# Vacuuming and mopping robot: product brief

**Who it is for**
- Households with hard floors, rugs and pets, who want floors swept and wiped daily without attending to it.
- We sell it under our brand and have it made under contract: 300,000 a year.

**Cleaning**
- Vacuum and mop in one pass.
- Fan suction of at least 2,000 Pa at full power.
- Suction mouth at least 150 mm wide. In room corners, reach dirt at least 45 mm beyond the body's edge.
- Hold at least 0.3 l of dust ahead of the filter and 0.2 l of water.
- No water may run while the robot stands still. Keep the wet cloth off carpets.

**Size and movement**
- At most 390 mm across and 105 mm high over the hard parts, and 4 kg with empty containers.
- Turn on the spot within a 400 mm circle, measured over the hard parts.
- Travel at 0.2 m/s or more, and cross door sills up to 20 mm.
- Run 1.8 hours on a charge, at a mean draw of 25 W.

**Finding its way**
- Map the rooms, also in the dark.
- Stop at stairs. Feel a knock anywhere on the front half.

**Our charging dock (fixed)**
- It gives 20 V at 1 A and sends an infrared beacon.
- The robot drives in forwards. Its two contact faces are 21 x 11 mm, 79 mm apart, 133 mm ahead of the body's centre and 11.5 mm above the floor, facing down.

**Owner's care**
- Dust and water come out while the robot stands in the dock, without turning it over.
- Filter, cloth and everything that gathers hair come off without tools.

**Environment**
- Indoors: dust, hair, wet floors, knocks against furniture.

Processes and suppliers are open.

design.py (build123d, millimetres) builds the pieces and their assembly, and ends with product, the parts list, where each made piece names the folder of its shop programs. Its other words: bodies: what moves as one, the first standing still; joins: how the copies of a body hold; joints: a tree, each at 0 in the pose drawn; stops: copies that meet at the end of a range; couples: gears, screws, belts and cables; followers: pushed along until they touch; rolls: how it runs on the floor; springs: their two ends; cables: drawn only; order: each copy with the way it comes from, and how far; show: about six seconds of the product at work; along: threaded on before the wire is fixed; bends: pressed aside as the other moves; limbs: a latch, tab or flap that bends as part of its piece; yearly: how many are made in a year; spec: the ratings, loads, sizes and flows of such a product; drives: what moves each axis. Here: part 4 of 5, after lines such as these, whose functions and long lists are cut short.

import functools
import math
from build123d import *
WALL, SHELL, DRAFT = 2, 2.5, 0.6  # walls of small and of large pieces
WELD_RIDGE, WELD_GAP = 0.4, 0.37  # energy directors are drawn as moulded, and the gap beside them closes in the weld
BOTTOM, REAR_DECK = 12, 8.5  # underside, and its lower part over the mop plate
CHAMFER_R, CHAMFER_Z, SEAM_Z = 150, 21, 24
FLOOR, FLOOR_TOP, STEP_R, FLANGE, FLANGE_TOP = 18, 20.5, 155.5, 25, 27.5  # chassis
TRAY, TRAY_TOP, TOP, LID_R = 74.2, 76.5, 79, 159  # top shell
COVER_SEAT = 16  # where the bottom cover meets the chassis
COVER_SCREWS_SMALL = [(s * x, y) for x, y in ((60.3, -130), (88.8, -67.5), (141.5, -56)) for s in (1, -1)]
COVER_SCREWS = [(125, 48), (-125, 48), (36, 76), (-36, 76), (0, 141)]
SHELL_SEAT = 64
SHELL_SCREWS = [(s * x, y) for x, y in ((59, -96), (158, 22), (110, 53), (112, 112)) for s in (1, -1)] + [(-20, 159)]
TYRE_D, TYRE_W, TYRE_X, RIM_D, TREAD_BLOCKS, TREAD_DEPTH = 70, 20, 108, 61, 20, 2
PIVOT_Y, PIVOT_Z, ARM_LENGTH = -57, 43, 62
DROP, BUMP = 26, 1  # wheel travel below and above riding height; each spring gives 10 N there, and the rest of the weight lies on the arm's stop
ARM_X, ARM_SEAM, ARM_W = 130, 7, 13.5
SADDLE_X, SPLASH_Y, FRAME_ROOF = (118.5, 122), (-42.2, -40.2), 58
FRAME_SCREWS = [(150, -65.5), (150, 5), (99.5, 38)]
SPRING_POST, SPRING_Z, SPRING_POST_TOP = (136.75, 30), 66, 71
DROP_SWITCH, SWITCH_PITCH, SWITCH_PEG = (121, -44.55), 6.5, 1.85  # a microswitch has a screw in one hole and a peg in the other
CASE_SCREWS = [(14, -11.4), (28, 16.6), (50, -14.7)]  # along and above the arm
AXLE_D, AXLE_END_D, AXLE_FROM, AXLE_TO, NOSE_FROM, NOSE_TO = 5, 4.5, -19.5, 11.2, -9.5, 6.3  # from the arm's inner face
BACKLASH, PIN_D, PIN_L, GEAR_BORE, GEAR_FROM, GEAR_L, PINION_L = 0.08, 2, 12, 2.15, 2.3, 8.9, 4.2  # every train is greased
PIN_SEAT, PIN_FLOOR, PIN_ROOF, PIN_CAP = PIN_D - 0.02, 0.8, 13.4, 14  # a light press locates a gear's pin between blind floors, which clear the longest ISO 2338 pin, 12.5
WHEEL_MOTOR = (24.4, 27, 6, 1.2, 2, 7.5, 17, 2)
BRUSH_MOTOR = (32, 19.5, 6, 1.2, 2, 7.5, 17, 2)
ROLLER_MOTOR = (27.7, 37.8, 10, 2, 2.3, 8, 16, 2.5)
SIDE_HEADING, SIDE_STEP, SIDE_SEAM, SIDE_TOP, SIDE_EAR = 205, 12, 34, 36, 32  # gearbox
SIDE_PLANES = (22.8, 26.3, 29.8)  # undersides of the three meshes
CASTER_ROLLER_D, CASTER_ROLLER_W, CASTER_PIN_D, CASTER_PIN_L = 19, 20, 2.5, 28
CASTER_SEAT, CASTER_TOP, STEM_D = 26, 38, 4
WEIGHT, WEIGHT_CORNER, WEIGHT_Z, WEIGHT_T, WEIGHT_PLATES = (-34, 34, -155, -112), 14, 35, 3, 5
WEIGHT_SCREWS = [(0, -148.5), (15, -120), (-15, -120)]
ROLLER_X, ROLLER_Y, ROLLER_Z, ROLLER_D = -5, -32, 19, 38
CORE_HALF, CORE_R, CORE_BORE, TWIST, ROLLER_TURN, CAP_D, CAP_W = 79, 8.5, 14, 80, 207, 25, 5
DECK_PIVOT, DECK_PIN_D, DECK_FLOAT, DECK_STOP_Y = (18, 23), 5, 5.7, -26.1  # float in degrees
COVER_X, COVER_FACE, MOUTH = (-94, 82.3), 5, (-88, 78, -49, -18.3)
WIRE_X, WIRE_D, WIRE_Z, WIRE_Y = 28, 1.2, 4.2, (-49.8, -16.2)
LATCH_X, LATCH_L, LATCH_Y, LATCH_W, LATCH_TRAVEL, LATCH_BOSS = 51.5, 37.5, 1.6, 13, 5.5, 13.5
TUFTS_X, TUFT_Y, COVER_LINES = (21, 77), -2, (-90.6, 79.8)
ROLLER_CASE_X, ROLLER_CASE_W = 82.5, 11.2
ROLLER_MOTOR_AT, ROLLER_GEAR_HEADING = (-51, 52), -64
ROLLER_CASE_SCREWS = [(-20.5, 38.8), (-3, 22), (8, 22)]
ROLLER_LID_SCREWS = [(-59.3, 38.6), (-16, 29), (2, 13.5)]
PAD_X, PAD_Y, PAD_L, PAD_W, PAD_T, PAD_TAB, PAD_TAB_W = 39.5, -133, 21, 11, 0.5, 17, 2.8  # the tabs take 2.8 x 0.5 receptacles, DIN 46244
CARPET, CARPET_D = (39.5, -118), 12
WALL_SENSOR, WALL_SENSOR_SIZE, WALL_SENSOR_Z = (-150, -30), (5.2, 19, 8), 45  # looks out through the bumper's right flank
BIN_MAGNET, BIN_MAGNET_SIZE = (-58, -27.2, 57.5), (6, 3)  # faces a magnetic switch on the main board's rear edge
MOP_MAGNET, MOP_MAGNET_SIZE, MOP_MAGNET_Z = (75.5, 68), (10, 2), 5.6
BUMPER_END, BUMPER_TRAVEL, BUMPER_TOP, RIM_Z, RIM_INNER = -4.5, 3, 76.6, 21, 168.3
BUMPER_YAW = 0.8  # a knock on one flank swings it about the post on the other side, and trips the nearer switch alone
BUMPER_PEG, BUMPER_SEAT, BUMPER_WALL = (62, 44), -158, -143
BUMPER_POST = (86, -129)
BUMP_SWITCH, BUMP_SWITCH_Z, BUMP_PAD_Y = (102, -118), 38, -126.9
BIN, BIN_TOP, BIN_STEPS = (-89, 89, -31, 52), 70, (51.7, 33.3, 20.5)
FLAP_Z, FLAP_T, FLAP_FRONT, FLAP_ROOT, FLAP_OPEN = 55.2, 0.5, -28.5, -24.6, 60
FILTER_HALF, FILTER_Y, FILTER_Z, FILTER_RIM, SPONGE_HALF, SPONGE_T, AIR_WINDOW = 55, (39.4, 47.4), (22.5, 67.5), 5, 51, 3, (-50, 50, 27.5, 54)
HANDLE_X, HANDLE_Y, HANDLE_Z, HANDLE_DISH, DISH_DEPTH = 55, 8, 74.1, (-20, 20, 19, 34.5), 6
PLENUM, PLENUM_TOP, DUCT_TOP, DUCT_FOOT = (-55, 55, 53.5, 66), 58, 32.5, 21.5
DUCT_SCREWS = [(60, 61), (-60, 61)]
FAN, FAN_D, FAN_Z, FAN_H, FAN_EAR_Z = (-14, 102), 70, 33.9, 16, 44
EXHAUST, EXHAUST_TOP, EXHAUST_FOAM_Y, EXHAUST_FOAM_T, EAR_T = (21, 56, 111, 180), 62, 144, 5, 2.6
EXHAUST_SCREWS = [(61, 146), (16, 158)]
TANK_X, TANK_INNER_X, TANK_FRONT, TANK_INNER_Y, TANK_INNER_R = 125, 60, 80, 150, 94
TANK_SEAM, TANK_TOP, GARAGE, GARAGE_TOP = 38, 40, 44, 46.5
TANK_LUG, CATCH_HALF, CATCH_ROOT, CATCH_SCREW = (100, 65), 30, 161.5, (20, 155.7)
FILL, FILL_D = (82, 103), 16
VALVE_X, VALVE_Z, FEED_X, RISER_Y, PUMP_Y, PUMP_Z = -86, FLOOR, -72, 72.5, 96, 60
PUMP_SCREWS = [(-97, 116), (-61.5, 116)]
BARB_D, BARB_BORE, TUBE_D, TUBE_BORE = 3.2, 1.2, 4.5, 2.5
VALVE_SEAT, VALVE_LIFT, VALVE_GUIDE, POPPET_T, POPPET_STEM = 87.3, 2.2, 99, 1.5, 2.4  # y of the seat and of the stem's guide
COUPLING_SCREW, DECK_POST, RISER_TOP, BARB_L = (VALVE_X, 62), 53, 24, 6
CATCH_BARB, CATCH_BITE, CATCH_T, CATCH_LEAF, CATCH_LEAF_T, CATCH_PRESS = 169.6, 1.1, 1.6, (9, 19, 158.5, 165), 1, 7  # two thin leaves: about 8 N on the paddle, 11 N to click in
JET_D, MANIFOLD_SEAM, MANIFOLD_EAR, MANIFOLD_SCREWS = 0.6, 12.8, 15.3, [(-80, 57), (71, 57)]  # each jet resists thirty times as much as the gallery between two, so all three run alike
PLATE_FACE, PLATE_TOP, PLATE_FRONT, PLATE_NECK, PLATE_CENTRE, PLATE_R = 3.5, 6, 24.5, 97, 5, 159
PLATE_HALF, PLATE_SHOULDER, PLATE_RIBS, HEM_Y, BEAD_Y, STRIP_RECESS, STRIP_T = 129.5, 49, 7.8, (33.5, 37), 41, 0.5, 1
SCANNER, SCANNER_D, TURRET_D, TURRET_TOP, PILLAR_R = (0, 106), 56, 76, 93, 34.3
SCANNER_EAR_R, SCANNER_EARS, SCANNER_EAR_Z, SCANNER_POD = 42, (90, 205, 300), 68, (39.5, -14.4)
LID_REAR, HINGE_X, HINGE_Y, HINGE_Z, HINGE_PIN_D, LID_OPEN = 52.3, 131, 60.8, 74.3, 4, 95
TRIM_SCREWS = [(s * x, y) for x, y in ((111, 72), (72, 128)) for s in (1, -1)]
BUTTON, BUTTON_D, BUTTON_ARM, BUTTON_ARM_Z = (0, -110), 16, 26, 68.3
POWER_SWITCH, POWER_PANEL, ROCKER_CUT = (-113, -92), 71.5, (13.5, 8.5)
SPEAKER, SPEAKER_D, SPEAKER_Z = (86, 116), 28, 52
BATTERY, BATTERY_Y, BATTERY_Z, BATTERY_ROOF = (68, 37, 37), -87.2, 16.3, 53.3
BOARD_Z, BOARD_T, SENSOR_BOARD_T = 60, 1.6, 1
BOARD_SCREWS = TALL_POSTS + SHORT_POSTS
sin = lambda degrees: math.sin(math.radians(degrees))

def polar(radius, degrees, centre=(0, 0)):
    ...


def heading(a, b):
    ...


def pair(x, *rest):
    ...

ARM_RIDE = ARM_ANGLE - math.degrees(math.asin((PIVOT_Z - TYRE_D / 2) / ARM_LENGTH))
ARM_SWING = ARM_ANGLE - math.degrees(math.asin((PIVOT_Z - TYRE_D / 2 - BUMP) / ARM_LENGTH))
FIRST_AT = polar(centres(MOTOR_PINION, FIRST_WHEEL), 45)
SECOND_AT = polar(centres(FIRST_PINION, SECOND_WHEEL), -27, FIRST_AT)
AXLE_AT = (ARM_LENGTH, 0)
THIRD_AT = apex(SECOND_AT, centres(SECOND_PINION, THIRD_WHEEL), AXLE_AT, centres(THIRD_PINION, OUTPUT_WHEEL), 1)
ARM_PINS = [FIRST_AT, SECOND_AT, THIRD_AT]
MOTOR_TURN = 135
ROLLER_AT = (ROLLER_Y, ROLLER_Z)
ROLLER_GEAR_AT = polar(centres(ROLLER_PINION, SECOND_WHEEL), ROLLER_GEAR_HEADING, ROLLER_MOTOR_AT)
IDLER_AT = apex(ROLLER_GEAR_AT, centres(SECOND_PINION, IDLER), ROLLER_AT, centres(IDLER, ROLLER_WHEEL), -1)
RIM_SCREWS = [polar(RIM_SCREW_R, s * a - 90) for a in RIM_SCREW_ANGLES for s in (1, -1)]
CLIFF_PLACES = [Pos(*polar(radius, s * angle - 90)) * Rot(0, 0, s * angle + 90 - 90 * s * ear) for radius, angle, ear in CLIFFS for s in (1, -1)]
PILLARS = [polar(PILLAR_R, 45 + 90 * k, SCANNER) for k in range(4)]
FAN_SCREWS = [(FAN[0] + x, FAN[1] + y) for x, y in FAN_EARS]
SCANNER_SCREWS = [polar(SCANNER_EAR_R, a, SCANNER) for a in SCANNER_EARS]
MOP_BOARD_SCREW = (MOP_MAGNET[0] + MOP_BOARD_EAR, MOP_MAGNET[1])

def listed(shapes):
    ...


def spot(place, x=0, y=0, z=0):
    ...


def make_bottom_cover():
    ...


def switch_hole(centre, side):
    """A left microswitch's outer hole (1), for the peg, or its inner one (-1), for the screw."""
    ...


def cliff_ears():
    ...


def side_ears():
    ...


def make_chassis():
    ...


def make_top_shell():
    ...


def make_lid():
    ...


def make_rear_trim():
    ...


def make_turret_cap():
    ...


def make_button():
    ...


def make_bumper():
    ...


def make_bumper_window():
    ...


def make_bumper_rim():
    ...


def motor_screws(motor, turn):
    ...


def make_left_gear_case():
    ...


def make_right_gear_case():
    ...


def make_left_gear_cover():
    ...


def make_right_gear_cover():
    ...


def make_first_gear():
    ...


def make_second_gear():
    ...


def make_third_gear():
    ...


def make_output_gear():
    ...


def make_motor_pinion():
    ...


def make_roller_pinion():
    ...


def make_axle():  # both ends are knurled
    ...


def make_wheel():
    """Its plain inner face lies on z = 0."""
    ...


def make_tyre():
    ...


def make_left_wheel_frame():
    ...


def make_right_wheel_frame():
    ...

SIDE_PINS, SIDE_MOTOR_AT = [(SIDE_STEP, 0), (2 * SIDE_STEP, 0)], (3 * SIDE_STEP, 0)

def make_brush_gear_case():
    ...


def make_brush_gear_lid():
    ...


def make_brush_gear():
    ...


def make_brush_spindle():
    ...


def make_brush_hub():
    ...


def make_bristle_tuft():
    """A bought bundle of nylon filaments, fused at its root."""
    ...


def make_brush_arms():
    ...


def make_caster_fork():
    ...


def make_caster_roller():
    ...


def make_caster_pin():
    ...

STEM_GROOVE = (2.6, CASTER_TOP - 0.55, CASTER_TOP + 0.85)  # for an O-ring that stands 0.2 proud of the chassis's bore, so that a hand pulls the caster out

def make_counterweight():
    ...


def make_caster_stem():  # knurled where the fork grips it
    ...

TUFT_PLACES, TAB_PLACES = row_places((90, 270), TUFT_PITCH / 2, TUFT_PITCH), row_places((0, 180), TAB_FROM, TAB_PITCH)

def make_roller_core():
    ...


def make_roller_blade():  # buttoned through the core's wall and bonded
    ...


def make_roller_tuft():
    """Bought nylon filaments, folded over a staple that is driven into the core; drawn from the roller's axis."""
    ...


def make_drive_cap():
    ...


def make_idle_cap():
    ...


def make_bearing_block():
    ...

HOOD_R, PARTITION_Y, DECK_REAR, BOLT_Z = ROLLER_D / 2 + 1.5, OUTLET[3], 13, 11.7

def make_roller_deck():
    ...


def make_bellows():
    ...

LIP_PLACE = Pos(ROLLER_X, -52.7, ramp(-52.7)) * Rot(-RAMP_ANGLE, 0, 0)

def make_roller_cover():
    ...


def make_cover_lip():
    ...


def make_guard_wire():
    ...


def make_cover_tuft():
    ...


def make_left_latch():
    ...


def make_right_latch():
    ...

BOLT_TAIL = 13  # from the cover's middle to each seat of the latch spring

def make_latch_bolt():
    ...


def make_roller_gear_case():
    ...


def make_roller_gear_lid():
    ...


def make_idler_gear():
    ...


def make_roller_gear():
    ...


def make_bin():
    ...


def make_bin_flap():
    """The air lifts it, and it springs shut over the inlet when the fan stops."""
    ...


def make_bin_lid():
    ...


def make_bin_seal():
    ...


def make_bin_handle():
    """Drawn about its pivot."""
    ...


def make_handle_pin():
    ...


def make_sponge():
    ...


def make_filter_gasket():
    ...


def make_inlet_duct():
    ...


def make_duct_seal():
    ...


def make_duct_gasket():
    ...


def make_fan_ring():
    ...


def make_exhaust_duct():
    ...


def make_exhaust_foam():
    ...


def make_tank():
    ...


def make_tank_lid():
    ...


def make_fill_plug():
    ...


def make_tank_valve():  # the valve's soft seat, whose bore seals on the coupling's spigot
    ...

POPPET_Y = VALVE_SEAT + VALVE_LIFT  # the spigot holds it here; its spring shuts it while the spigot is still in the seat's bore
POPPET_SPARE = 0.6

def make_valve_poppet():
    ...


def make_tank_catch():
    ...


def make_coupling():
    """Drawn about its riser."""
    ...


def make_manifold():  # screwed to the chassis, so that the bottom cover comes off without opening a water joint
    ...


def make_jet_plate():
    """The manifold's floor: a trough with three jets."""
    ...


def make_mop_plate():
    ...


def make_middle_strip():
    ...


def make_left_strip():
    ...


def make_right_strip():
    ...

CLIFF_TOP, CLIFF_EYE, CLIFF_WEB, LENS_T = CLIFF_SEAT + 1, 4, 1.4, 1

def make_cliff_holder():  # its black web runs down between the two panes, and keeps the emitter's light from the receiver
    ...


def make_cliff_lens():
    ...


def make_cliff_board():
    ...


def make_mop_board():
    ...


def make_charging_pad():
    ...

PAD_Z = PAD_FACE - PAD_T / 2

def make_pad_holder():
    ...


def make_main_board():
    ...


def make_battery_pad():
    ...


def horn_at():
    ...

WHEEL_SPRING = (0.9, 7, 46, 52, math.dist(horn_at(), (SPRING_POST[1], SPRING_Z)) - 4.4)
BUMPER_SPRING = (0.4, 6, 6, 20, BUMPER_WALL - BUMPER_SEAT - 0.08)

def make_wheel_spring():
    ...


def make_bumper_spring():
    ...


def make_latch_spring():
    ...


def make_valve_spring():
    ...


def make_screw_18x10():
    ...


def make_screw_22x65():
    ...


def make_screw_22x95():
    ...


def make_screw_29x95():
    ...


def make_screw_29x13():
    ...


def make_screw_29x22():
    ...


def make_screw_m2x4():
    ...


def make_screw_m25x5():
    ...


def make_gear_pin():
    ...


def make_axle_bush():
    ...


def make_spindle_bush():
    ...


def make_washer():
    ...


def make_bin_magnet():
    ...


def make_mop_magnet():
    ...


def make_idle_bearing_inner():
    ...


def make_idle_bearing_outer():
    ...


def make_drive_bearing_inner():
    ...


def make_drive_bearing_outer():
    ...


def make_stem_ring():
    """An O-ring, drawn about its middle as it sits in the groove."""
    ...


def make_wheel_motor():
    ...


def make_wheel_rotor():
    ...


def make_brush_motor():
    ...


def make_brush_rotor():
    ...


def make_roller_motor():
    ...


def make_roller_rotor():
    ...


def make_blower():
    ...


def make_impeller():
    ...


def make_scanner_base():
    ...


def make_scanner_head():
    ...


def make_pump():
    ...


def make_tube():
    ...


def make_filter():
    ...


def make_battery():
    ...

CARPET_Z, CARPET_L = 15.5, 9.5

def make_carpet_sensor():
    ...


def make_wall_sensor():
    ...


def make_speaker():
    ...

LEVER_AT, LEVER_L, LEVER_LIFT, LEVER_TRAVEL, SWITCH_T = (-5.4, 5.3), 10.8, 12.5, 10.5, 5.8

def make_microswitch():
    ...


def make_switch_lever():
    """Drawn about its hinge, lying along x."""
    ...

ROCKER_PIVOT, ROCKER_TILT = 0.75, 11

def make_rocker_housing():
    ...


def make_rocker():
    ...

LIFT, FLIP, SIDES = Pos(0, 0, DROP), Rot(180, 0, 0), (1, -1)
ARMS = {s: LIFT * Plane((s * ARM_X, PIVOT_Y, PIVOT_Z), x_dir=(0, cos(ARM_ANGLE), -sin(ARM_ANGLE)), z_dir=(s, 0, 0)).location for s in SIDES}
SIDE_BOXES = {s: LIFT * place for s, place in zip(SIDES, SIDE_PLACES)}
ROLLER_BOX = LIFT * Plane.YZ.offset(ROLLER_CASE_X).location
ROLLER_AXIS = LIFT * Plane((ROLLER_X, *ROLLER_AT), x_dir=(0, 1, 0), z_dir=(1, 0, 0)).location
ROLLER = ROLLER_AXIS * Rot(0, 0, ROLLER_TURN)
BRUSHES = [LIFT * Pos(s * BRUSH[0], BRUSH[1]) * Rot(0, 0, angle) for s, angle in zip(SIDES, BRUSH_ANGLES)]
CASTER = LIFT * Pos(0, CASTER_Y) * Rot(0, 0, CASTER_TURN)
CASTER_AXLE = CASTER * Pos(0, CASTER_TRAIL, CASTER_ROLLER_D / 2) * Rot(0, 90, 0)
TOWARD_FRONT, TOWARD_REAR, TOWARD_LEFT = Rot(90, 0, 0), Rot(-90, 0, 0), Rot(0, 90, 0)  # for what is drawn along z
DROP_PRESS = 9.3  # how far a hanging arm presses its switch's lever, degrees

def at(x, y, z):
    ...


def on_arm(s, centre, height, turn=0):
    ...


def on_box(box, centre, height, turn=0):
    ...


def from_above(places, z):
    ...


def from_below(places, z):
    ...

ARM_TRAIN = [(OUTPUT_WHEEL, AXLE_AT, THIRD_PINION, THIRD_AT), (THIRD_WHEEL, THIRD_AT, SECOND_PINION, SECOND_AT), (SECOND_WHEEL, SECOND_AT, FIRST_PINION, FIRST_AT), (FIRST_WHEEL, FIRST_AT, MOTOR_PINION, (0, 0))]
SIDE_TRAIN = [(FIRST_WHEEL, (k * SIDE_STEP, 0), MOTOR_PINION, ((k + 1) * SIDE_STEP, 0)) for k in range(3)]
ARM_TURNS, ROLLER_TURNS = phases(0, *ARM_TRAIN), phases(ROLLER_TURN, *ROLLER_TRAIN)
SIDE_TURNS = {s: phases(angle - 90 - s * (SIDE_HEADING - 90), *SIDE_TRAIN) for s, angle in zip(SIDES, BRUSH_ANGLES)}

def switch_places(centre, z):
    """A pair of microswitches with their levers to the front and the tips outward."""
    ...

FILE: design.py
SWITCHES = switch_places(DROP_SWITCH, FRAME_ROOF + WALL) + switch_places(BUMP_SWITCH, BUMP_SWITCH_Z)
LEVERS = [place * Pos(*LEVER_AT) * Rot(0, 0, LEVER_LIFT - press) for place, press in zip(SWITCHES, (DROP_PRESS, DROP_PRESS, 0, 0))]
WHEEL_SPRINGS = [LIFT * Plane((s * SPRING_POST[0], *polar(1.8, heading(horn_at(), (SPRING_POST[1], SPRING_Z)), horn_at())), z_dir=(0, SPRING_POST[1] - horn_at()[0], SPRING_Z - horn_at()[1])).location for s in SIDES]
BUMPER_SPRINGS = [at(s * BUMPER_PEG[0], BUMPER_SEAT, BUMPER_PEG[1]) * TOWARD_REAR for s in SIDES]
LATCH_SPRING_PLACE = at(ROLLER_X - BOLT_TAIL, LATCH_Y, BOLT_Z + WALL / 2) * TOWARD_LEFT
VALVE_SPRING_PLACE = at(VALVE_X, POPPET_Y + POPPET_T, VALVE_Z) * TOWARD_REAR
CLIFFS_AT = [LIFT * place for place in CLIFF_PLACES]
TOWARD_BIN = at(0, PLENUM[2], DUCT_FOOT) * Rot(90 - DRAFT, 0, 0) * Pos(0, -DUCT_FOOT)

PINS = {
    **{f"{side} arm": [on_arm(s, centre, PIN_FLOOR) for centre in ARM_PINS] for side, s in (("left", 1), ("right", -1))},
    **{f"{side} brush": [on_box(SIDE_BOXES[s], centre, z) for centre, z in zip(SIDE_PINS, (FLOOR_TOP, SIDE_PLANES[0]))] for side, s in (("left", 1), ("right", -1))},
    "roller": [on_box(ROLLER_BOX, centre, PIN_FLOOR) for centre in (ROLLER_GEAR_AT, IDLER_AT)],
}
SCREWS = {
    "Screw 1.8 x 10": {"switch": from_above(pair(*switch_hole(DROP_SWITCH, -1)), FRAME_ROOF + WALL + SWITCH_T) + from_above(pair(*switch_hole(BUMP_SWITCH, -1)), BUMP_SWITCH_Z + SWITCH_T)},
    "Screw 2.2 x 6.5": {
        "cover front": from_below(COVER_SCREWS_SMALL, COVER_SEAT - 1.6), "rim": from_below(RIM_SCREWS, RIM_Z + 1.85), "cliff": from_above(cliff_ears(), CLIFF_TOP + SENSOR_BOARD_T),
        "pad": from_above(pair(PAD_X, PAD_Y), FLOOR_TOP), "spring": from_above(pair(*SPRING_POST), SPRING_POST_TOP + 0.5), "trim": from_below(TRIM_SCREWS, TRAY - 5.5),
        "button": from_below([(BUTTON[0], BUTTON[1] - BUTTON_ARM)], BUTTON_ARM_Z), "catch": from_above(pair(*CATCH_SCREW), TANK_TOP + CATCH_T), "board": from_above(BOARD_SCREWS, BOARD_Z + BOARD_T),
        **{f"{side} arm": [on_arm(s, centre, WALL) * FLIP for centre in CASE_SCREWS] for side, s in (("left", 1), ("right", -1))},
        **{f"{side} latch": from_above([(ROLLER_X + s * LATCH_X + x, LATCH_Y) for x in (-LATCH_BOSS, LATCH_BOSS)], BOLT_Z + WALL) for side, s in (("left", 1), ("right", -1))},
        "roller case": [on_box(ROLLER_BOX, centre, WALL) for centre in ROLLER_CASE_SCREWS], "roller lid": [on_box(ROLLER_BOX, centre, ROLLER_CASE_W) for centre in ROLLER_LID_SCREWS],
        "manifold": from_below(MANIFOLD_SCREWS, MANIFOLD_SEAM + WELD_GAP), "mop board": from_above([MOP_BOARD_SCREW], FLOOR_TOP + SENSOR_BOARD_T),
    },
    "Screw 2.2 x 9.5": {"turret": from_below(PILLARS, TRAY)},
    "Screw 2.9 x 9.5": {
        "cover": from_below(COVER_SCREWS, COVER_SEAT - 1), "shell": from_below(SHELL_SCREWS, SHELL_SEAT - WALL), "frame": from_above([p for centre in FRAME_SCREWS for p in pair(*centre)], PIVOT_Z + WALL),
        "fan": from_above(FAN_SCREWS, FAN_EAR_Z + WALL), "duct": from_above(DUCT_SCREWS, FLANGE_TOP + WALL), "exhaust": from_above(EXHAUST_SCREWS, DECK_POST + EAR_T),
        "pump": from_above(PUMP_SCREWS, DECK_POST + EAR_T), "coupling": from_below([COUPLING_SCREW], VALVE_Z - WALL), "scanner": from_below(SCANNER_SCREWS, SCANNER_EAR_Z - WALL),
    },
    "Screw 2.9 x 13": {"brush box": from_above(side_ears(), SIDE_TOP)},
    "Screw 2.9 x 22": {"counterweight": from_above(WEIGHT_SCREWS, WEIGHT_Z + WEIGHT_PLATES * WEIGHT_T)},
    "Screw M2 x 4": {
        **{f"{side} wheel motor": [on_arm(s, centre, WALL) for centre in motor_screws(WHEEL_MOTOR, MOTOR_TURN)] for side, s in (("left", 1), ("right", -1))},
        **{f"{side} brush motor": [on_box(SIDE_BOXES[s] * Pos(*SIDE_MOTOR_AT), centre, SIDE_SEAM) * FLIP for centre in motor_screws(BRUSH_MOTOR, 90)] for side, s in (("left", 1), ("right", -1))},
    },
    "Screw M2.5 x 5": {"roller motor": [on_box(ROLLER_BOX * Pos(*ROLLER_MOTOR_AT), centre, WALL) for centre in motor_screws(ROLLER_MOTOR, ROLLER_GEAR_HEADING + 90)]},
}


def all_of(uses):
    return [place for places in uses.values() for place in places]


if __name__ == "__main__":
    second_gear, motor_pinion = make_second_gear(), make_motor_pinion()
    axle, wheel, tyre, axle_bush, output_gear, third_gear, first_gear = make_axle(), make_wheel(), make_tyre(), make_axle_bush(), make_output_gear(), make_third_gear(), make_first_gear()
    wheel_motor, wheel_rotor, wheel_spring, washer, microswitch, lever = make_wheel_motor(), make_wheel_rotor(), make_wheel_spring(), make_washer(), make_microswitch(), make_switch_lever()
    brush_case, brush_lid, brush_gear, spindle, spindle_bush = make_brush_gear_case(), make_brush_gear_lid(), make_brush_gear(), make_brush_spindle(), make_spindle_bush()
    brush_motor, brush_rotor, hub, brush_arms, tuft = make_brush_motor(), make_brush_rotor(), make_brush_hub(), make_brush_arms(), make_bristle_tuft()
    blade, roller_tuft, wire, cover_tuft, bolt = make_roller_blade(), make_roller_tuft(), make_guard_wire(), make_cover_tuft(), make_latch_bolt()
    lens, cliff_board, contact, holder, tube, bumper_spring, pin = make_cliff_lens(), make_cliff_board(), make_charging_pad(), make_pad_holder(), make_tube(), make_bumper_spring(), make_gear_pin()
    screw_18x10, screw_22x65, screw_22x95, screw_29x95, screw_29x13 = make_screw_18x10(), make_screw_22x65(), make_screw_22x95(), make_screw_29x95(), make_screw_29x13()
    screw_m2x4, screw_m25x5, handle_pin, cliff_holder = make_screw_m2x4(), make_screw_m25x5(), make_handle_pin(), make_cliff_holder()
    screw_29x22, counterweight = make_screw_29x22(), make_counterweight()
    assembly = Compound(children=[
        LIFT * make_chassis(),  # Chassis-1
        LIFT * make_bottom_cover(),  # Bottom cover-1
        LIFT * make_top_shell(),  # Top shell-1
        LIFT * make_lid(),  # Lid-1
        LIFT * make_rear_trim(),  # Rear trim-1
        at(*SCANNER, 0) * make_turret_cap(),  # Turret cap-1
        at(*BUTTON, 0) * make_button(),  # Start button-1
        LIFT * make_bumper(),  # Bumper-1
        LIFT * make_bumper_window(),  # Bumper window-1
        LIFT * make_bumper_rim(),  # Bumper rim-1
        *[place * bumper_spring for place in BUMPER_SPRINGS],  # Bumper spring
        *[place * microswitch for place in SWITCHES],  # Microswitch
        *[place * lever for place in LEVERS],  # Switch lever
        LIFT * make_left_wheel_frame(),  # Left wheel frame-1
        LIFT * make_right_wheel_frame(),  # Right wheel frame-1
        ARMS[1] * make_left_gear_case(),  # Left gear case-1
        ARMS[-1] * make_right_gear_case(),  # Right gear case-1
        ARMS[1] * make_left_gear_cover(),  # Left gear cover-1
        ARMS[-1] * make_right_gear_cover(),  # Right gear cover-1
        *[on_arm(s, (0, 0), 0, MOTOR_TURN) * wheel_motor for s in SIDES],  # Wheel motor
        *[on_arm(s, (0, 0), 0, ARM_TURNS[4]) * wheel_rotor for s in SIDES],  # Wheel rotor
        *[place * motor_pinion for place in [on_arm(s, (0, 0), GEAR_FROM, ARM_TURNS[4]) for s in SIDES] + [on_box(SIDE_BOXES[s], SIDE_MOTOR_AT, SIDE_PLANES[2] - 0.3, SIDE_TURNS[s][3]) for s in SIDES]],  # Motor pinion
        *[on_arm(s, FIRST_AT, GEAR_FROM, ARM_TURNS[3]) * first_gear for s in SIDES],  # First gear
        *[place * second_gear for place in [on_arm(s, SECOND_AT, GEAR_FROM + GEAR_L, ARM_TURNS[2]) * FLIP for s in SIDES] + [on_box(ROLLER_BOX, ROLLER_GEAR_AT, WALL + 0.1, ROLLER_TURNS[2])]],  # Second gear
        *[on_arm(s, THIRD_AT, GEAR_FROM, ARM_TURNS[1]) * third_gear for s in SIDES],  # Third gear
        *[on_arm(s, AXLE_AT, NOSE_TO + 0.2, ARM_TURNS[0]) * output_gear for s in SIDES],  # Output gear
        *[on_arm(s, AXLE_AT, 0) * axle for s in SIDES],  # Axle
        *[on_arm(s, AXLE_AT, height) * axle_bush for s in SIDES for height in (NOSE_FROM, NOSE_TO - 5)],  # Axle bush
        *[on_arm(s, AXLE_AT, TYRE_X - ARM_X) * wheel for s in SIDES],  # Wheel
        *[on_arm(s, AXLE_AT, TYRE_X - ARM_X) * tyre for s in SIDES],  # Tyre
        *[place * wheel_spring for place in WHEEL_SPRINGS],  # Wheel spring
        *[place * washer for place in from_above(pair(*SPRING_POST), SPRING_POST_TOP)],  # Spring washer
        *[SIDE_BOXES[s] * brush_case for s in SIDES],  # Brush gear case
        *[SIDE_BOXES[s] * brush_lid for s in SIDES],  # Brush gear lid
        *[on_box(SIDE_BOXES[s], SIDE_MOTOR_AT, SIDE_TOP, 90) * FLIP * brush_motor for s in SIDES],  # Brush motor
        *[on_box(SIDE_BOXES[s], SIDE_MOTOR_AT, SIDE_TOP, SIDE_TURNS[s][3]) * FLIP * brush_rotor for s in SIDES],  # Brush rotor
        *[on_box(SIDE_BOXES[s], SIDE_PINS[k], SIDE_PLANES[k + 1] + 3.2, SIDE_TURNS[s][k + 1]) * FLIP * brush_gear for s in SIDES for k in (0, 1)],  # Brush gear
        *[place * spindle for place in BRUSHES],  # Brush spindle
        *[place * Pos(0, 0, FLOOR_TOP + WALL - 6) * spindle_bush for place in BRUSHES],  # Spindle bush
        BRUSHES[0] * hub,  # Left brush hub-1
        BRUSHES[1] * hub,  # Right brush hub-1
        *[place * brush_arms for place in BRUSHES],  # Brush arms
        *[place * Rot(0, 0, 120 * k) * tuft for place in BRUSHES for k in range(3)],  # Bristle tuft
        CASTER * make_caster_fork(),  # Caster fork-1
        CASTER * make_caster_stem(),  # Caster stem-1
        CASTER * Pos(0, 0, sum(STEM_GROOVE[1:]) / 2) * make_stem_ring(),  # Stem ring-1
        CASTER_AXLE * make_caster_roller(),  # Caster roller-1
        CASTER_AXLE * Pos(0, 0, -CASTER_PIN_L / 2) * make_caster_pin(),  # Caster pin-1
        *[at(0, 0, WEIGHT_Z + k * WEIGHT_T) * counterweight for k in range(WEIGHT_PLATES)],  # Counterweight
        LIFT * make_roller_deck(),  # Roller deck-1
        LIFT * make_bellows(),  # Bellows-1
        ROLLER_BOX * make_roller_gear_case(),  # Roller gear case-1
        ROLLER_BOX * make_roller_gear_lid(),  # Roller gear lid-1
        on_box(ROLLER_BOX, ROLLER_MOTOR_AT, 0, ROLLER_GEAR_HEADING + 90) * make_roller_motor(),  # Roller motor-1
        on_box(ROLLER_BOX, ROLLER_MOTOR_AT, 0, ROLLER_TURNS[3]) * make_roller_rotor(),  # Roller rotor-1
        on_box(ROLLER_BOX, ROLLER_MOTOR_AT, WALL + 0.2, ROLLER_TURNS[3]) * make_roller_pinion(),  # Roller pinion-1
        on_box(ROLLER_BOX, IDLER_AT, 6.4, ROLLER_TURNS[1]) * make_idler_gear(),  # Idler gear-1
        on_box(ROLLER_BOX, ROLLER_AT, 0, ROLLER_TURN) * make_roller_gear(),  # Roller gear-1
        on_box(ROLLER_BOX, ROLLER_AT, 1.4) * make_drive_bearing_outer(),  # Drive bearing outer-1
        on_box(ROLLER_BOX, ROLLER_AT, 1.4) * make_drive_bearing_inner(),  # Drive bearing inner-1
        ROLLER * make_roller_core(),  # Roller core-1
        *[ROLLER * Rot(0, 0, turn + TWIST / 2) * blade for turn in (0, 180)],  # Roller blade
        *[ROLLER * place * roller_tuft for place in TUFT_PLACES],  # Roller tuft
        ROLLER * Pos(0, 0, CORE_HALF) * make_drive_cap(),  # Drive cap-1
        ROLLER * FLIP * Pos(0, 0, CORE_HALF) * make_idle_cap(),  # Idle cap-1
        ROLLER * FLIP * Pos(0, 0, CORE_HALF + CAP_W - 4) * make_idle_bearing_outer(),  # Idle bearing outer-1
        ROLLER * FLIP * Pos(0, 0, CORE_HALF + CAP_W - 4) * make_idle_bearing_inner(),  # Idle bearing inner-1

        ROLLER_AXIS * FLIP * Pos(0, 0, CORE_HALF) * make_bearing_block(),  # Bearing block-1
        LIFT * make_roller_cover(),  # Roller cover-1
        LIFT * LIP_PLACE * make_cover_lip(),  # Cover lip-1
        *[at(ROLLER_X + s * WIRE_X, 0, 0) * wire for s in SIDES],  # Guard wire
        *[at(ROLLER_X + s * x, TUFT_Y, COVER_FACE - 0.8) * cover_tuft for s in SIDES for x in TUFTS_X],  # Cover tuft
        at(ROLLER_X + LATCH_X, LATCH_Y, COVER_FACE) * make_left_latch(),  # Left latch-1
        at(ROLLER_X - LATCH_X, LATCH_Y, COVER_FACE) * make_right_latch(),  # Right latch-1
        *[at(ROLLER_X + s * LATCH_X, LATCH_Y, BOLT_Z) * Rot(0, 0, 90 - 90 * s) * bolt for s in SIDES],  # Latch bolt
        LATCH_SPRING_PLACE * make_latch_spring(),  # Latch spring-1
        LIFT * make_bin(),  # Bin-1
        LIFT * make_bin_lid(),  # Bin lid-1
        LIFT * make_bin_seal(),  # Bin seal-1
        at(0, 0, FLAP_Z) * make_bin_flap(),  # Bin flap-1
        at(*BIN_MAGNET) * TOWARD_REAR * Pos(0, 0, -BIN_MAGNET_SIZE[1] / 2) * make_bin_magnet(),  # Bin magnet-1
        at(0, HANDLE_Y, HANDLE_Z) * Rot(0, 0, 180) * make_bin_handle(),  # Bin handle-1
        *[at(s * (HANDLE_X - PIN_L / 2), HANDLE_Y, HANDLE_Z) * Rot(0, s * 90, 0) * handle_pin for s in SIDES],  # Handle pin
        LIFT * make_filter(),  # Filter-1
        at(0, FILTER_Y[1], 0) * TOWARD_FRONT * make_filter_gasket(),  # Filter gasket-1
        at(0, FILTER_Y[0], 0) * TOWARD_FRONT * make_sponge(),  # Sponge-1
        LIFT * make_inlet_duct(),  # Inlet duct-1
        at(0, 0, FLOOR_TOP) * make_duct_seal(),  # Duct seal-1
        TOWARD_BIN * make_duct_gasket(),  # Duct gasket-1
        at(*FAN, DUCT_TOP) * make_fan_ring(),  # Fan ring-1
        at(*FAN, 0) * make_blower(),  # Blower-1
        at(*FAN, 0) * make_impeller(),  # Impeller-1
        LIFT * make_exhaust_duct(),  # Exhaust duct-1
        at(0, EXHAUST_FOAM_Y + EXHAUST_FOAM_T, 0) * TOWARD_FRONT * make_exhaust_foam(),  # Exhaust foam-1
        LIFT * make_tank(),  # Tank-1
        LIFT * make_tank_lid(),  # Tank lid-1
        at(*FILL, TANK_TOP) * make_fill_plug(),  # Fill plug-1
        at(VALVE_X, TANK_FRONT + 0.3, VALVE_Z) * TOWARD_REAR * make_tank_valve(),  # Tank valve-1
        at(VALVE_X, POPPET_Y, VALVE_Z) * TOWARD_REAR * make_valve_poppet(),  # Valve poppet-1
        VALVE_SPRING_PLACE * make_valve_spring(),  # Valve spring-1
        LIFT * make_tank_catch(),  # Tank catch-1
        LIFT * make_mop_plate(),  # Mop plate-1
        at(*MOP_MAGNET, MOP_MAGNET_Z) * make_mop_magnet(),  # Mop magnet-1
        at(0, 0, PLATE_FACE + STRIP_RECESS - STRIP_T) * make_middle_strip(),  # Middle hook strip-1
        at(0, 0, PLATE_FACE + STRIP_RECESS - STRIP_T) * make_left_strip(),  # Left hook strip-1
        at(0, 0, PLATE_FACE + STRIP_RECESS - STRIP_T) * make_right_strip(),  # Right hook strip-1
        at(VALVE_X, RISER_Y, 0) * make_coupling(),  # Coupling-1
        LIFT * make_pump(),  # Pump-1
        *[at(x, 0, 0) * tube for x in (VALVE_X, FEED_X)],  # Water tube
        LIFT * make_manifold(),  # Manifold-1
        LIFT * make_jet_plate(),  # Jet plate-1
        at(*SCANNER, 0) * make_scanner_base(),  # Scanner base-1
        at(*SCANNER, 0) * make_scanner_head(),  # Scanner head-1
        *[place * cliff_holder for place in CLIFFS_AT],  # Cliff holder
        *[place * Rot(0, 0, turn) * lens for place in CLIFFS_AT for turn in (0, 180)],  # Cliff lens
        *[place * Pos(0, 0, CLIFF_TOP + SENSOR_BOARD_T) * FLIP * cliff_board for place in CLIFFS_AT],  # Cliff board
        at(*CARPET, CARPET_Z) * make_carpet_sensor(),  # Carpet sensor-1
        at(*WALL_SENSOR, WALL_SENSOR_Z) * make_wall_sensor(),  # Wall sensor-1
        at(*MOP_MAGNET, FLOOR_TOP) * make_mop_board(),  # Mop board-1
        *[place * holder for place in from_above(pair(PAD_X, PAD_Y), 0)],  # Pad holder
        *[place * contact for place in from_above(pair(PAD_X, PAD_Y), PAD_Z)],  # Charging pad
        at(0, BATTERY_Y, BATTERY_Z) * make_battery(),  # Battery-1
        at(0, BATTERY_Y, BOTTOM + SHELL) * make_battery_pad(),  # Battery pad-1
        at(0, 0, BOARD_Z) * make_main_board(),  # Main board-1
        at(*SPEAKER, SPEAKER_Z) * make_speaker(),  # Speaker-1
        at(*POWER_SWITCH, POWER_PANEL) * make_rocker_housing(),  # Power switch-1
        at(*POWER_SWITCH, POWER_PANEL + ROCKER_PIVOT) * Rot(0, ROCKER_TILT, 0) * make_rocker(),  # Power rocker-1
        *[place * pin for place in all_of(PINS)],  # Pin
        *[place * screw_18x10 for place in all_of(SCREWS["Screw 1.8 x 10"])],  # Screw 1.8 x 10
        *[place * screw_22x65 for place in all_of(SCREWS["Screw 2.2 x 6.5"])],  # Screw 2.2 x 6.5
        *[place * screw_22x95 for place in all_of(SCREWS["Screw 2.2 x 9.5"])],  # Screw 2.2 x 9.5
        *[place * screw_29x95 for place in all_of(SCREWS["Screw 2.9 x 9.5"])],  # Screw 2.9 x 9.5
        *[place * screw_29x13 for place in all_of(SCREWS["Screw 2.9 x 13"])],  # Screw 2.9 x 13
        *[place * screw_29x22 for place in all_of(SCREWS["Screw 2.9 x 22"])],  # Screw 2.9 x 22
        *[place * screw_m2x4 for place in all_of(SCREWS["Screw M2 x 4"])],  # Screw M2 x 4
        *[place * screw_m25x5 for place in all_of(SCREWS["Screw M2.5 x 5"])],  # Screw M2.5 x 5
    ])


# The product

X, Y, Z, NX, NY, NZ = (1, 0, 0), (0, 1, 0), (0, 0, 1), (-1, 0, 0), (0, -1, 0), (0, 0, -1)
HANDS = (("left", 1, 1), ("right", -1, 2))  # name, side, number of the copy
SLATE, BLACK, GREY, WHITE, YELLOW, FOAM = "#4a5160 plastic", "#1c1d21 plastic", "#b7bccb plastic", "#e9e7df plastic", "#f5c518 plastic", "#2b2b2e foam"


def point(x, y, z):
    return x, y, z + DROP


def copies(name, *numbers):
    return [f"{name}-{k}" for k in numbers]


def used(name, uses, use):
    return [f"{name}-{k}" for k, each in enumerate((each for each, places in uses.items() for _ in places), 1) if each == use]


def screws(use):
    return [copy for name, uses in SCREWS.items() for copy in used(name, uses, use)]


def pins(use):
    return used("Pin", PINS, use)


def made(name, material, finish, folder=None, **more):
    return {name: {"folder": folder or name.lower().replace(" ", "_"), "material": material, "finish": finish, **more}}


def unit(bought, *parts):
    return {name: {"bought": bought, "material": material, "finish": finish, "grams": grams, **(more[0] if more else {})} for name, material, finish, grams, *more in parts}


def motor_unit(name, bought, motor, grams, shaft_grams):
    threads = [{"male": False, "d": motor[7], "pitch": 0.4 if motor[7] == 2 else 0.45, "from": (x, y, 0), "to": (x, y, -4)} for x, y in motor_screws(motor, 0)]
    return unit(bought, (f"{name} motor", "steel", "zinc steel", grams, {"threads": threads}), (f"{name} rotor", "steel", "steel", shaft_grams))


PIECES = {
    **made("Chassis", "PC-ABS", BLACK), **made("Bottom cover", "PC-ABS", SLATE), **made("Top shell", "PC-ABS", "#34383f plastic"), **made("Lid", "PC-ABS", BLACK), **made("Rear trim", "PC-ABS", BLACK),
    **made("Turret cap", "ABS", "#34383f plastic"), **made("Start button", "ABS", GREY), **made("Bumper", "PC-ABS", "#34383f plastic"), **made("Bumper window", "PC", "#160d12 plastic"),
    **made("Bumper rim", "PC-ABS", SLATE), **made("Bumper spring", "stainless steel 304", "stainless steel"),
    **made("Left wheel frame", "ABS", BLACK), **made("Right wheel frame", "ABS", BLACK), **made("Left gear case", "PA6-GF30", BLACK), **made("Right gear case", "PA6-GF30", BLACK),
    **made("Left gear cover", "PA6-GF30", BLACK), **made("Right gear cover", "PA6-GF30", BLACK), **made("Motor pinion", "brass C360", "brass"), **made("First gear", "acetal (POM)", WHITE),
    **made("Second gear", "acetal (POM)", WHITE), **made("Third gear", "acetal (POM)", WHITE), **made("Output gear", "acetal (POM)", WHITE), **made("Axle", "cold-heading steel C10C", "zinc steel"),
    **made("Wheel", "ABS", BLACK), **made("Tyre", "TPE", "#3c3d42 rubber"), **made("Wheel spring", "spring steel", "steel"),
    **made("Brush gear case", "ABS", BLACK), **made("Brush gear lid", "ABS", BLACK), **made("Brush gear", "acetal (POM)", WHITE), **made("Brush spindle", "acetal (POM)", WHITE),
    **made("Left brush hub", "ABS", "#3a4a48 plastic", "brush_hub"), **made("Right brush hub", "ABS", "#4e4049 plastic", "brush_hub"), **made("Brush arms", "TPE", "#55575e rubber"),
    **made("Caster fork", "acetal (POM)", "#353944 plastic"), **made("Caster stem", "cold-heading steel C10C", "zinc steel"), **made("Caster pin", "cold-heading steel C10C", "zinc steel"),
    **made("Caster roller", "acetal (POM)", "#4b505c plastic"), **made("Counterweight", "steel DC01", "zinc steel"),
    **made("Roller deck", "ABS", BLACK), **made("Bellows", "TPE", "black rubber", flexible=True), **made("Roller gear case", "PA6-GF30", "#33373f plastic"), **made("Roller gear lid", "PA6-GF30", "#33373f plastic"),
    **made("Roller pinion", "brass C360", "brass"), **made("Idler gear", "acetal (POM)", WHITE), **made("Roller gear", "acetal (POM)", WHITE), **made("Roller core", "ABS", YELLOW),
    **made("Roller blade", "rubber NBR", "#26272b rubber"), **made("Drive cap", "ABS", YELLOW), **made("Idle cap", "ABS", YELLOW),
    **made("Bearing block", "acetal (POM)", BLACK), **made("Roller cover", "ABS", "#33373f plastic"), **made("Cover lip", "rubber NBR", "#3c3f47 rubber"),
    **made("Guard wire", "stainless steel 304", "stainless steel"), **made("Cover tuft", "felt", "#c9c9cc felt"), **made("Left latch", "acetal (POM)", GREY), **made("Right latch", "acetal (POM)", GREY),
    **made("Latch bolt", "acetal (POM)", BLACK), **made("Latch spring", "stainless steel 304", "stainless steel"), **made("Bin flap", "rubber NBR", "black rubber"),
    **made("Bin", "PC", "clear"), **made("Bin lid", "ABS", SLATE), **made("Bin handle", "ABS", GREY), **made("Handle pin", "cold-heading steel C10C", "zinc steel"), **made("Bin seal", "foam", FOAM),
    **made("Filter gasket", "foam", FOAM), **made("Sponge", "foam", FOAM), **made("Inlet duct", "ABS", BLACK), **made("Duct seal", "foam", FOAM),
    **made("Duct gasket", "foam", FOAM), **made("Fan ring", "foam", FOAM), **made("Exhaust duct", "ABS", BLACK), **made("Exhaust foam", "foam", FOAM),
    **made("Tank", "PC", "clear"), **made("Tank lid", "PC", "clear"), **made("Fill plug", "silicone", "#1f6fe0 rubber"), **made("Tank valve", "silicone", "#e6e6e6 rubber"),
    **made("Tank catch", "acetal (POM)", "#dfe2ea plastic"), **made("Mop plate", "ABS", "#a9b3c4 plastic"), **made("Middle hook strip", "fabric", "#6d7786 fabric"),
    **made("Left hook strip", "fabric", "#6d7786 fabric"), **made("Right hook strip", "fabric", "#6d7786 fabric"), **made("Coupling", "ABS", BLACK), **made("Manifold", "PC-ABS", SLATE),
    **made("Jet plate", "PC-ABS", SLATE), **made("Valve poppet", "acetal (POM)", WHITE), **made("Valve spring", "stainless steel 304", "stainless steel"), **made("Mop board", "FR4", "green"),
    **made("Cliff holder", "ABS", BLACK), **made("Cliff lens", "PC", "clear"), **made("Cliff board", "FR4", "green"), **made("Pad holder", "ABS", SLATE), **made("Charging pad", "brass C260", "nickel"),
    **made("Battery pad", "foam", FOAM), **made("Main board", "FR4", "green"),
    **motor_unit("Wheel", "DC motor 24 x 27, 12 V, 5600 rpm, 15 mN m stalled, 1.2 A, with Hall encoder", WHEEL_MOTOR, 58, 2.5),
    **motor_unit("Brush", "flat DC motor 32 x 19.5, 12 V, 4500 rpm, 6 mN m stalled, 0.4 A", BRUSH_MOTOR, 45, 0.3),
    **motor_unit("Roller", "DC motor 28 x 38, 14.4 V, 13 W, 9000 rpm, 45 mN m stalled", ROLLER_MOTOR, 75, 0.4),
    **unit("brushless blower motor 14.4 V 30 W, 2300 Pa, with driver and speed output", ("Blower", "PBT-GF30", BLACK, 135), ("Impeller", "PBT-GF30", GREY, 25)),
    **unit("laser scanner 360 degrees, 5 V 2 W, with belt motor", ("Scanner base", "PC-ABS", BLACK, 115), ("Scanner head", "PC-ABS", BLACK, 55)),
    **unit("diaphragm pump 5 V 1 W, 80 ml/min", ("Pump", "PP", WHITE, 35)),  # run in short bursts, which start all three jets, for 1 to 5 ml/min
    **unit("silicone tube 2.5 x 4.5", ("Water tube", "silicone", "#e6e6e6 rubber", 0.7, {"tube": TUBE_D})),
    **unit("pleated filter 110 x 45 x 8", ("Filter", "nonwoven paper", "white paper", 12)),
    **unit("lithium-ion pack 14.4 V 3200 mAh, four 18650 cells, with protection board, thermistor and socket", ("Battery", "cells in a PVC sleeve", "#2f6fc0 plastic", 210)),
    **unit("ultrasonic transducer 12 mm, 300 kHz", ("Carpet sensor", "aluminium", BLACK, 2)),
    **unit("O-ring 2.5 x 1", ("Stem ring", "rubber NBR", "black rubber", 0.01)),
    **unit("infrared distance sensor 19 x 8 x 5.2, 3.3 V, analogue output", ("Wall sensor", "PC", BLACK, 1)),
    **unit("bundle of 70 nylon filaments 0.2 x 50", ("Bristle tuft", "PA6", "#85878d plastic", 0.13, {"flexible": True})),
    **unit("tuft of 60 nylon filaments 0.15 x 24, folded over a staple", ("Roller tuft", "PA6", BLACK, 0.04, {"flexible": True})),
    **unit("loudspeaker 28 x 5, 8 ohm, 0.5 W", ("Speaker", "zinc steel", "zinc steel", 5.5)),
    **unit("subminiature microswitch with lever, 13 x 6, 3 A", ("Microswitch", "pbt", "black plastic", 0.5), ("Switch lever", "stainless steel 301", "stainless steel", 0.1)),
    **unit("rocker switch 15 x 10.5, cut-out 13.5 x 8.5, 1-pole, 3 A", ("Power switch", "pa66", "black plastic", 1.4), ("Power rocker", "pa66", "#c0281e plastic", 0.5)),
    **unit("ball bearing 6700, 10 x 15 x 4, shielded", ("Drive bearing outer", "steel", "steel", 1.1), ("Drive bearing inner", "steel", "steel", 0.8)),
    **unit("sintered bronze bush 5 x 9 x 5", ("Axle bush", "sintered bronze", "bronze", 1.45)), **unit("sintered bronze bush 6 x 10 x 6", ("Spindle bush", "sintered bronze", "bronze", 2)),
    **{name: {"bought": standard} for name, standard in (
        ("Idle bearing outer", "BEARING 684"), ("Idle bearing inner", "BEARING 684"), ("Pin", "ISO2338 2x12"), ("Spring washer", "ISO7089 M3"),
        ("Bin magnet", "MAGNET 6x3"), ("Mop magnet", "MAGNET 10x2"), ("Screw M2 x 4", "ISO7045 M2x4"), ("Screw M2.5 x 5", "ISO7045 M2.5x5"))},
    **{name: {"bought": "TAPPING " + name[6:].replace(" ", ""), "finish": "blackened steel"} for name in SCREWS if "M" not in name},
}


def hinge(name, on, place, axis, **more):
    return {"name": name, "type": "hinge", "on": on, "moves": name, "at": spot(place), "axis": axis, **more}


def slide(name, on, place, axis, travel, **more):
    return {**hinge(name, on, place, axis, range=[0, travel], **more), "type": "slide"}


def way(place, x=0, y=0, z=1):
    return tuple(Vector(spot(place, x, y, z)) - Vector(spot(place)))


def geared(joints, gears, train):
    """The couples of a gear train, from its output back to its motor."""
    return [{"follows": joints[k + 1], "drive": joints[k], "ratio": -mesh[0][1] / mesh[2][1], "between": [gears[k + 1], gears[k]]} for k, mesh in enumerate(train)]


def put(parts, origin=None, travel=40, **more):
    return {"put": listed(parts), **({"from": origin, "travel": travel} if origin else {}), **more}


def group(name, *steps):
    return {"group": name, "steps": list(steps)}


BODIES, JOINTS, COUPLES, STOPS, FOLLOWERS, SPRINGS, JOINS, DRIVES, BUILT = {"frame": ["Chassis-1"]}, [], [], [], [], [], [], [], []
for side, s, n in HANDS:
    out, inward = (s, 0, 0), (-s, 0, 0)
    case, cover, frame, hub = (f"{side.title()} {name}-1" for name in ("gear case", "gear cover", "wheel frame", "brush hub"))
    motor, rotor, output, axle, wheel, tyre, spring = (f"{name}-{n}" for name in ("Wheel motor", "Wheel rotor", "Output gear", "Axle", "Wheel", "Tyre", "Wheel spring"))
    bushes, tufts_of = copies("Axle bush", 2 * n - 1, 2 * n), copies("Bristle tuft", 3 * n - 2, 3 * n - 1, 3 * n)

    # wheel module
    arm, train = f"{side} arm", [f"{side} {name}" for name in ("wheel", "third gear", "second gear", "first gear", "wheel rotor")]
    gears = [output, *(f"{name}-{n}" for name in ("Third gear", "Second gear", "First gear", "Motor pinion"))]
    BODIES[arm] = [case, cover, motor, *bushes, *pins(arm), *screws(arm), *screws(f"{side} wheel motor")]
    BODIES.update(zip(train, ([output, axle, wheel, tyre], gears[1:2], gears[2:3], gears[3:4], [gears[4], rotor])))
    JOINTS += [hinge(arm, "frame", ARMS[s], X, range=[0, ARM_SWING]), *(hinge(name, arm, on_arm(s, centre, 0), X) for name, centre in zip(train, (AXLE_AT, THIRD_AT, SECOND_AT, FIRST_AT, (0, 0))))]
    COUPLES += geared(train, gears, ARM_TRAIN)
    STOPS += [{"joint": arm, "at": 0, "between": [case, "Chassis-1"]}, {"joint": arm, "at": ARM_SWING, "between": [case, frame]}]
    SPRINGS += [{"copy": spring, "from": [arm, spot(WHEEL_SPRINGS[n - 1])], "to": ["frame", spot(WHEEL_SPRINGS[n - 1], z=WHEEL_SPRING[4])]}]
    JOINS += [*([part, case, "press"] for part in bushes + pins(arm)), [pins(arm)[2], cover, "press"],  # each bush sits on a shoulder, shut in by the wheel or the output gear
              [gears[4], rotor, "glue"], [output, axle, "press"], [wheel, axle, "press"], [tyre, wheel, "overmould"]]
    DRIVES += [{"joint": train[0], "by": [motor, rotor], "rated": 0.2, "peak": 0.7, "speed": 480, "brake": False}]
    BUILT += [group(train[0], put(wheel), put(tyre, out)),
              group(arm, put(case), put(bushes[0], inward), put([bushes[1], *pins(arm)], out), put([motor, rotor], inward), put(screws(f"{side} wheel motor"), out), put(gears[4], out), put(gears[3], out),
                    put(gears[1], out), put(gears[2], out), put(axle, inward), put(output, out), put(cover, out), put(screws(arm), inward), put("@" + train[0], inward))]

    # side brush
    train = [f"{side} {name}" for name in ("brush", "inner brush gear", "outer brush gear", "brush rotor")]
    gears = [f"Brush spindle-{n}", *copies("Brush gear", 2 * n - 1, 2 * n), f"Motor pinion-{n + 2}"]
    case, lid, motor, rotor, bush, arms = (f"{name}-{n}" for name in ("Brush gear case", "Brush gear lid", "Brush motor", "Brush rotor", "Spindle bush", "Brush arms"))
    BODIES.update(zip(train, ([gears[0], hub, arms, *tufts_of], gears[1:2], gears[2:3], [gears[3], rotor])))
    JOINTS += [hinge(name, "frame", SIDE_BOXES[s] * Pos(k * SIDE_STEP, 0, SIDE_PLANES[0]), Z, **({} if k else {"after": {arm: ARM_RIDE}})) for k, name in enumerate(train)]
    COUPLES += geared(train, gears, SIDE_TRAIN)
    JOINS += [*([part, case, "press"] for part in [bush, *pins(train[0])]), [gears[3], rotor, "glue"], [hub, gears[0], "snap"], [arms, hub, "overmould"], *([arms, tuft, "overmould"] for tuft in tufts_of)]
    DRIVES += [{"joint": train[0], "by": [motor, rotor], "rated": 0.03, "peak": 0.12, "speed": 900, "brake": False}]
    BUILT += [group(f"{side} brush motor", put(lid), put([motor, rotor], Z), put(screws(f"{side} brush motor"), NZ), put(gears[3], NZ)),
              group(f"{side} brush box", put(case), put([bush, *pins(train[0])], Z), put(gears[0], Z), put(gears[1], Z), put(gears[2], Z), put(f"@{side} brush motor", Z)),
              group(train[0], put(arms), *(put(tuft, way(BRUSHES[n - 1] * Rot(0, 0, 120 * k), 1, 0, 0)) for k, tuft in enumerate(tufts_of)), put(hub, NZ))]

    # latch of the roller cover, and the switches
    latch = f"{side} latch"
    BODIES[latch] = [f"{side.title()} latch-1", f"Latch bolt-{n}", *screws(latch)]
    SPRINGS += [{"copy": f"Bumper spring-{n}", "from": ["bumper", spot(BUMPER_SPRINGS[n - 1])], "to": ["frame", spot(BUMPER_SPRINGS[n - 1], z=BUMPER_SPRING[4])]}]
    for name, k, press, striker in ((f"{side} drop switch", n, DROP_PRESS, f"{side.title()} gear case-1"), (f"{side} bumper switch", n + 2, 0, "Bumper-1")):
        BODIES[name] = [f"Switch lever-{k}"]
        JOINTS += [hinge(name, "frame", LEVERS[k - 1] * Pos(0, 0, SWITCH_T / 2), way(LEVERS[k - 1], z=-1), range=[-press, LEVER_TRAVEL - press])]
        FOLLOWERS += [{"joint": name, "between": [f"Switch lever-{k}", striker], "toward": -1}]

ROLLER_JOINTS, ROLLER_GEARS = ["roller", "idler", "roller second gear", "roller rotor"], ["Roller gear-1", "Idler gear-1", "Second gear-3", "Roller pinion-1"]
BLADES, ROLLER_TUFTS = copies("Roller blade", 1, 2), copies("Roller tuft", *range(1, len(TUFT_PLACES) + 1))
WIRES, COVER_TUFTS = copies("Guard wire", 1, 2), copies("Cover tuft", 1, 2, 3, 4)
STRIPS, HANDLE_PINS, SIX = [f"{which} hook strip-1" for which in ("Middle", "Left", "Right")], copies("Handle pin", 1, 2), range(1, 7)
BODIES.update({
    "deck": ["Roller deck-1", "Roller gear case-1", "Roller gear lid-1", "Roller motor-1", "Drive bearing outer-1", "Idle bearing inner-1", "Bearing block-1", "Roller cover-1", "Cover lip-1", *WIRES, *COVER_TUFTS,
             *pins("roller"), *screws("roller case"), *screws("roller lid"), *screws("roller motor")],
    "roller": ["Roller gear-1", "Drive bearing inner-1", "Roller core-1", "Drive cap-1", "Idle cap-1", "Idle bearing outer-1", *BLADES, *ROLLER_TUFTS],
    "idler": ["Idler gear-1"], "roller second gear": ["Second gear-3"], "roller rotor": ["Roller pinion-1", "Roller rotor-1"],
    "caster": ["Caster fork-1", "Caster stem-1", "Stem ring-1", "Caster pin-1"], "caster roller": ["Caster roller-1"],
    "bumper": ["Bumper-1", "Bumper window-1", "Bumper rim-1", *screws("rim")], "lid": ["Lid-1"],
    "bin": ["Bin-1", "Bin lid-1", "Bin seal-1", "Bin flap-1", "Bin magnet-1", "Filter-1", "Filter gasket-1", "Sponge-1", *HANDLE_PINS], "bin handle": ["Bin handle-1"],
    "tank": ["Tank-1", "Tank lid-1", "Fill plug-1", "Tank valve-1", "Tank catch-1", "Mop plate-1", "Mop magnet-1", *STRIPS, *screws("catch")], "tank valve": ["Valve poppet-1"],
    "fan": ["Impeller-1"], "scanner": ["Scanner head-1"], "power switch": ["Power rocker-1"],
})
BUMPER_SWUNG = BUMPER_POST[0] * sin(BUMPER_YAW)  # its middle goes back so far when it swings about one post
JOINTS += [
    hinge("deck", "frame", at(0, *DECK_PIVOT), NX, range=[0, DECK_FLOAT]),
    *(hinge(name, "deck", on_box(ROLLER_BOX, centre, 0), X) for name, centre in zip(ROLLER_JOINTS, (ROLLER_AT, IDLER_AT, ROLLER_GEAR_AT, ROLLER_MOTOR_AT))),
    *(slide(f"{side} latch", "deck", at(ROLLER_X + s * LATCH_X, LATCH_Y, COVER_FACE), (-s, 0, 0), LATCH_TRAVEL) for side, s, _ in HANDS),
    hinge("caster", "frame", CASTER * Pos(0, 0, CASTER_SEAT), Z), hinge("caster roller", "caster", CASTER_AXLE, way(CASTER_AXLE)),
    {**hinge("bumper", "frame", at(0, BUMPER_POST[1], BUMPER_PEG[1]), Y, about=Z, range={"slide": [0, BUMPER_TRAVEL], "turn": [-BUMPER_YAW, BUMPER_YAW]}, after={"bumper.slide": BUMPER_SWUNG}), "type": "turn-slide"},
    hinge("lid", "frame", at(0, HINGE_Y, HINGE_Z), NX, range=[0, LID_OPEN], holds_by="hand"),
    slide("bin", "frame", at(0, HANDLE_Y, BIN_TOP), Z, 62, comes_out=True, holds_by="hand", after={"lid": LID_OPEN}),
    hinge("bin handle", "bin", at(0, HANDLE_Y, HANDLE_Z), X, range=[0, 90], holds_by="hand", after={"lid": LID_OPEN}),
    slide("tank", "frame", at(0, TANK_INNER_Y, SEAM_Z), Y, 150, comes_out=True, after={"tank catch": CATCH_PRESS}),
    {**slide("tank valve", "tank", at(VALVE_X, POPPET_Y, VALVE_Z), NY, VALVE_LIFT), "range": [-POPPET_SPARE, VALVE_LIFT]},
    hinge("fan", "frame", at(*FAN, FAN_EAR_Z), Z), hinge("scanner", "frame", at(*SCANNER, TRAY), Z),
    hinge("power switch", "frame", at(*POWER_SWITCH, POWER_PANEL + ROCKER_PIVOT), NY, range=[0, 2 * ROCKER_TILT], holds_by=["Power rocker-1", "Power switch-1"]),
]
JOINS += [  # the two welds are ultrasonic; foams, felts and hook strips are self-adhesive
    ["Bumper window-1", "Bumper-1", "glue"], ["Bellows-1", "Chassis-1", "glue"], ["Caster stem-1", "Caster fork-1", "press"], ["Stem ring-1", "Caster stem-1", "press"], ["Caster pin-1", "Caster fork-1", "press"],
    ["Roller pinion-1", "Roller rotor-1", "glue"], ["Drive bearing outer-1", "Roller gear case-1", "glue"], ["Drive bearing inner-1", "Roller gear-1", "press"],  # retaining compound takes up the moulded seat's scatter; both bearings are shut in between shoulders
    ["Drive cap-1", "Roller core-1", "glue"], ["Idle cap-1", "Roller core-1", "glue"], ["Idle bearing outer-1", "Idle cap-1", "press"], ["Idle bearing inner-1", "Bearing block-1", "press"],
    *([blade, "Roller core-1", "glue"] for blade in BLADES), *([tuft, "Roller core-1", "press"] for tuft in ROLLER_TUFTS),
    *([pin, f"Roller gear {part}-1", "press"] for pin in pins("roller") for part in ("case", "lid")),
    ["Roller cover-1", "Roller deck-1", "snap"],  # it is hooked in at the front, swung shut and held by its two latches, and comes off without a tool
    *([part, "Roller cover-1", "glue"] for part in ["Cover lip-1", *WIRES, *COVER_TUFTS]),
    ["Bin lid-1", "Bin-1", "snap"], ["Bin seal-1", "Bin lid-1", "glue"], ["Filter gasket-1", "Filter-1", "glue"], *([pin, "Bin lid-1", "press"] for pin in HANDLE_PINS), ["Duct seal-1", "Chassis-1", "glue"],
    ["Duct gasket-1", "Inlet duct-1", "glue"], ["Fan ring-1", "Inlet duct-1", "glue"], ["Exhaust foam-1", "Exhaust duct-1", "glue"],
    ["Tank lid-1", "Tank-1", "weld"], ["Fill plug-1", "Tank lid-1", "press"], ["Tank valve-1", "Tank-1", "press"], ["Mop plate-1", "Tank-1", "snap"], *([strip, "Mop plate-1", "glue"] for strip in STRIPS),
    ["Bin flap-1", "Bin-1", "glue"], ["Bin magnet-1", "Bin-1", "glue"], ["Mop magnet-1", "Mop plate-1", "glue"], ["Wall sensor-1", "Right wheel frame-1", "glue"],
    ["Jet plate-1", "Manifold-1", "weld"], ["Water tube-1", "Coupling-1", "press"], ["Water tube-2", "Manifold-1", "press"], *([tube, "Pump-1", "press"] for tube in copies("Water tube", 1, 2)),
    *([f"Pad holder-{n}", f"Charging pad-{n}", "overmould"] for n in (1, 2)), ["Carpet sensor-1", "Chassis-1", "glue"], ["Battery pad-1", "Bottom cover-1", "glue"], ["Speaker-1", "Chassis-1", "glue"],
    *([lens, f"Cliff holder-{k}", "glue"] for k in SIX for lens in copies("Cliff lens", 2 * k - 1, 2 * k)), ["Power switch-1", "Top shell-1", "snap"],
]
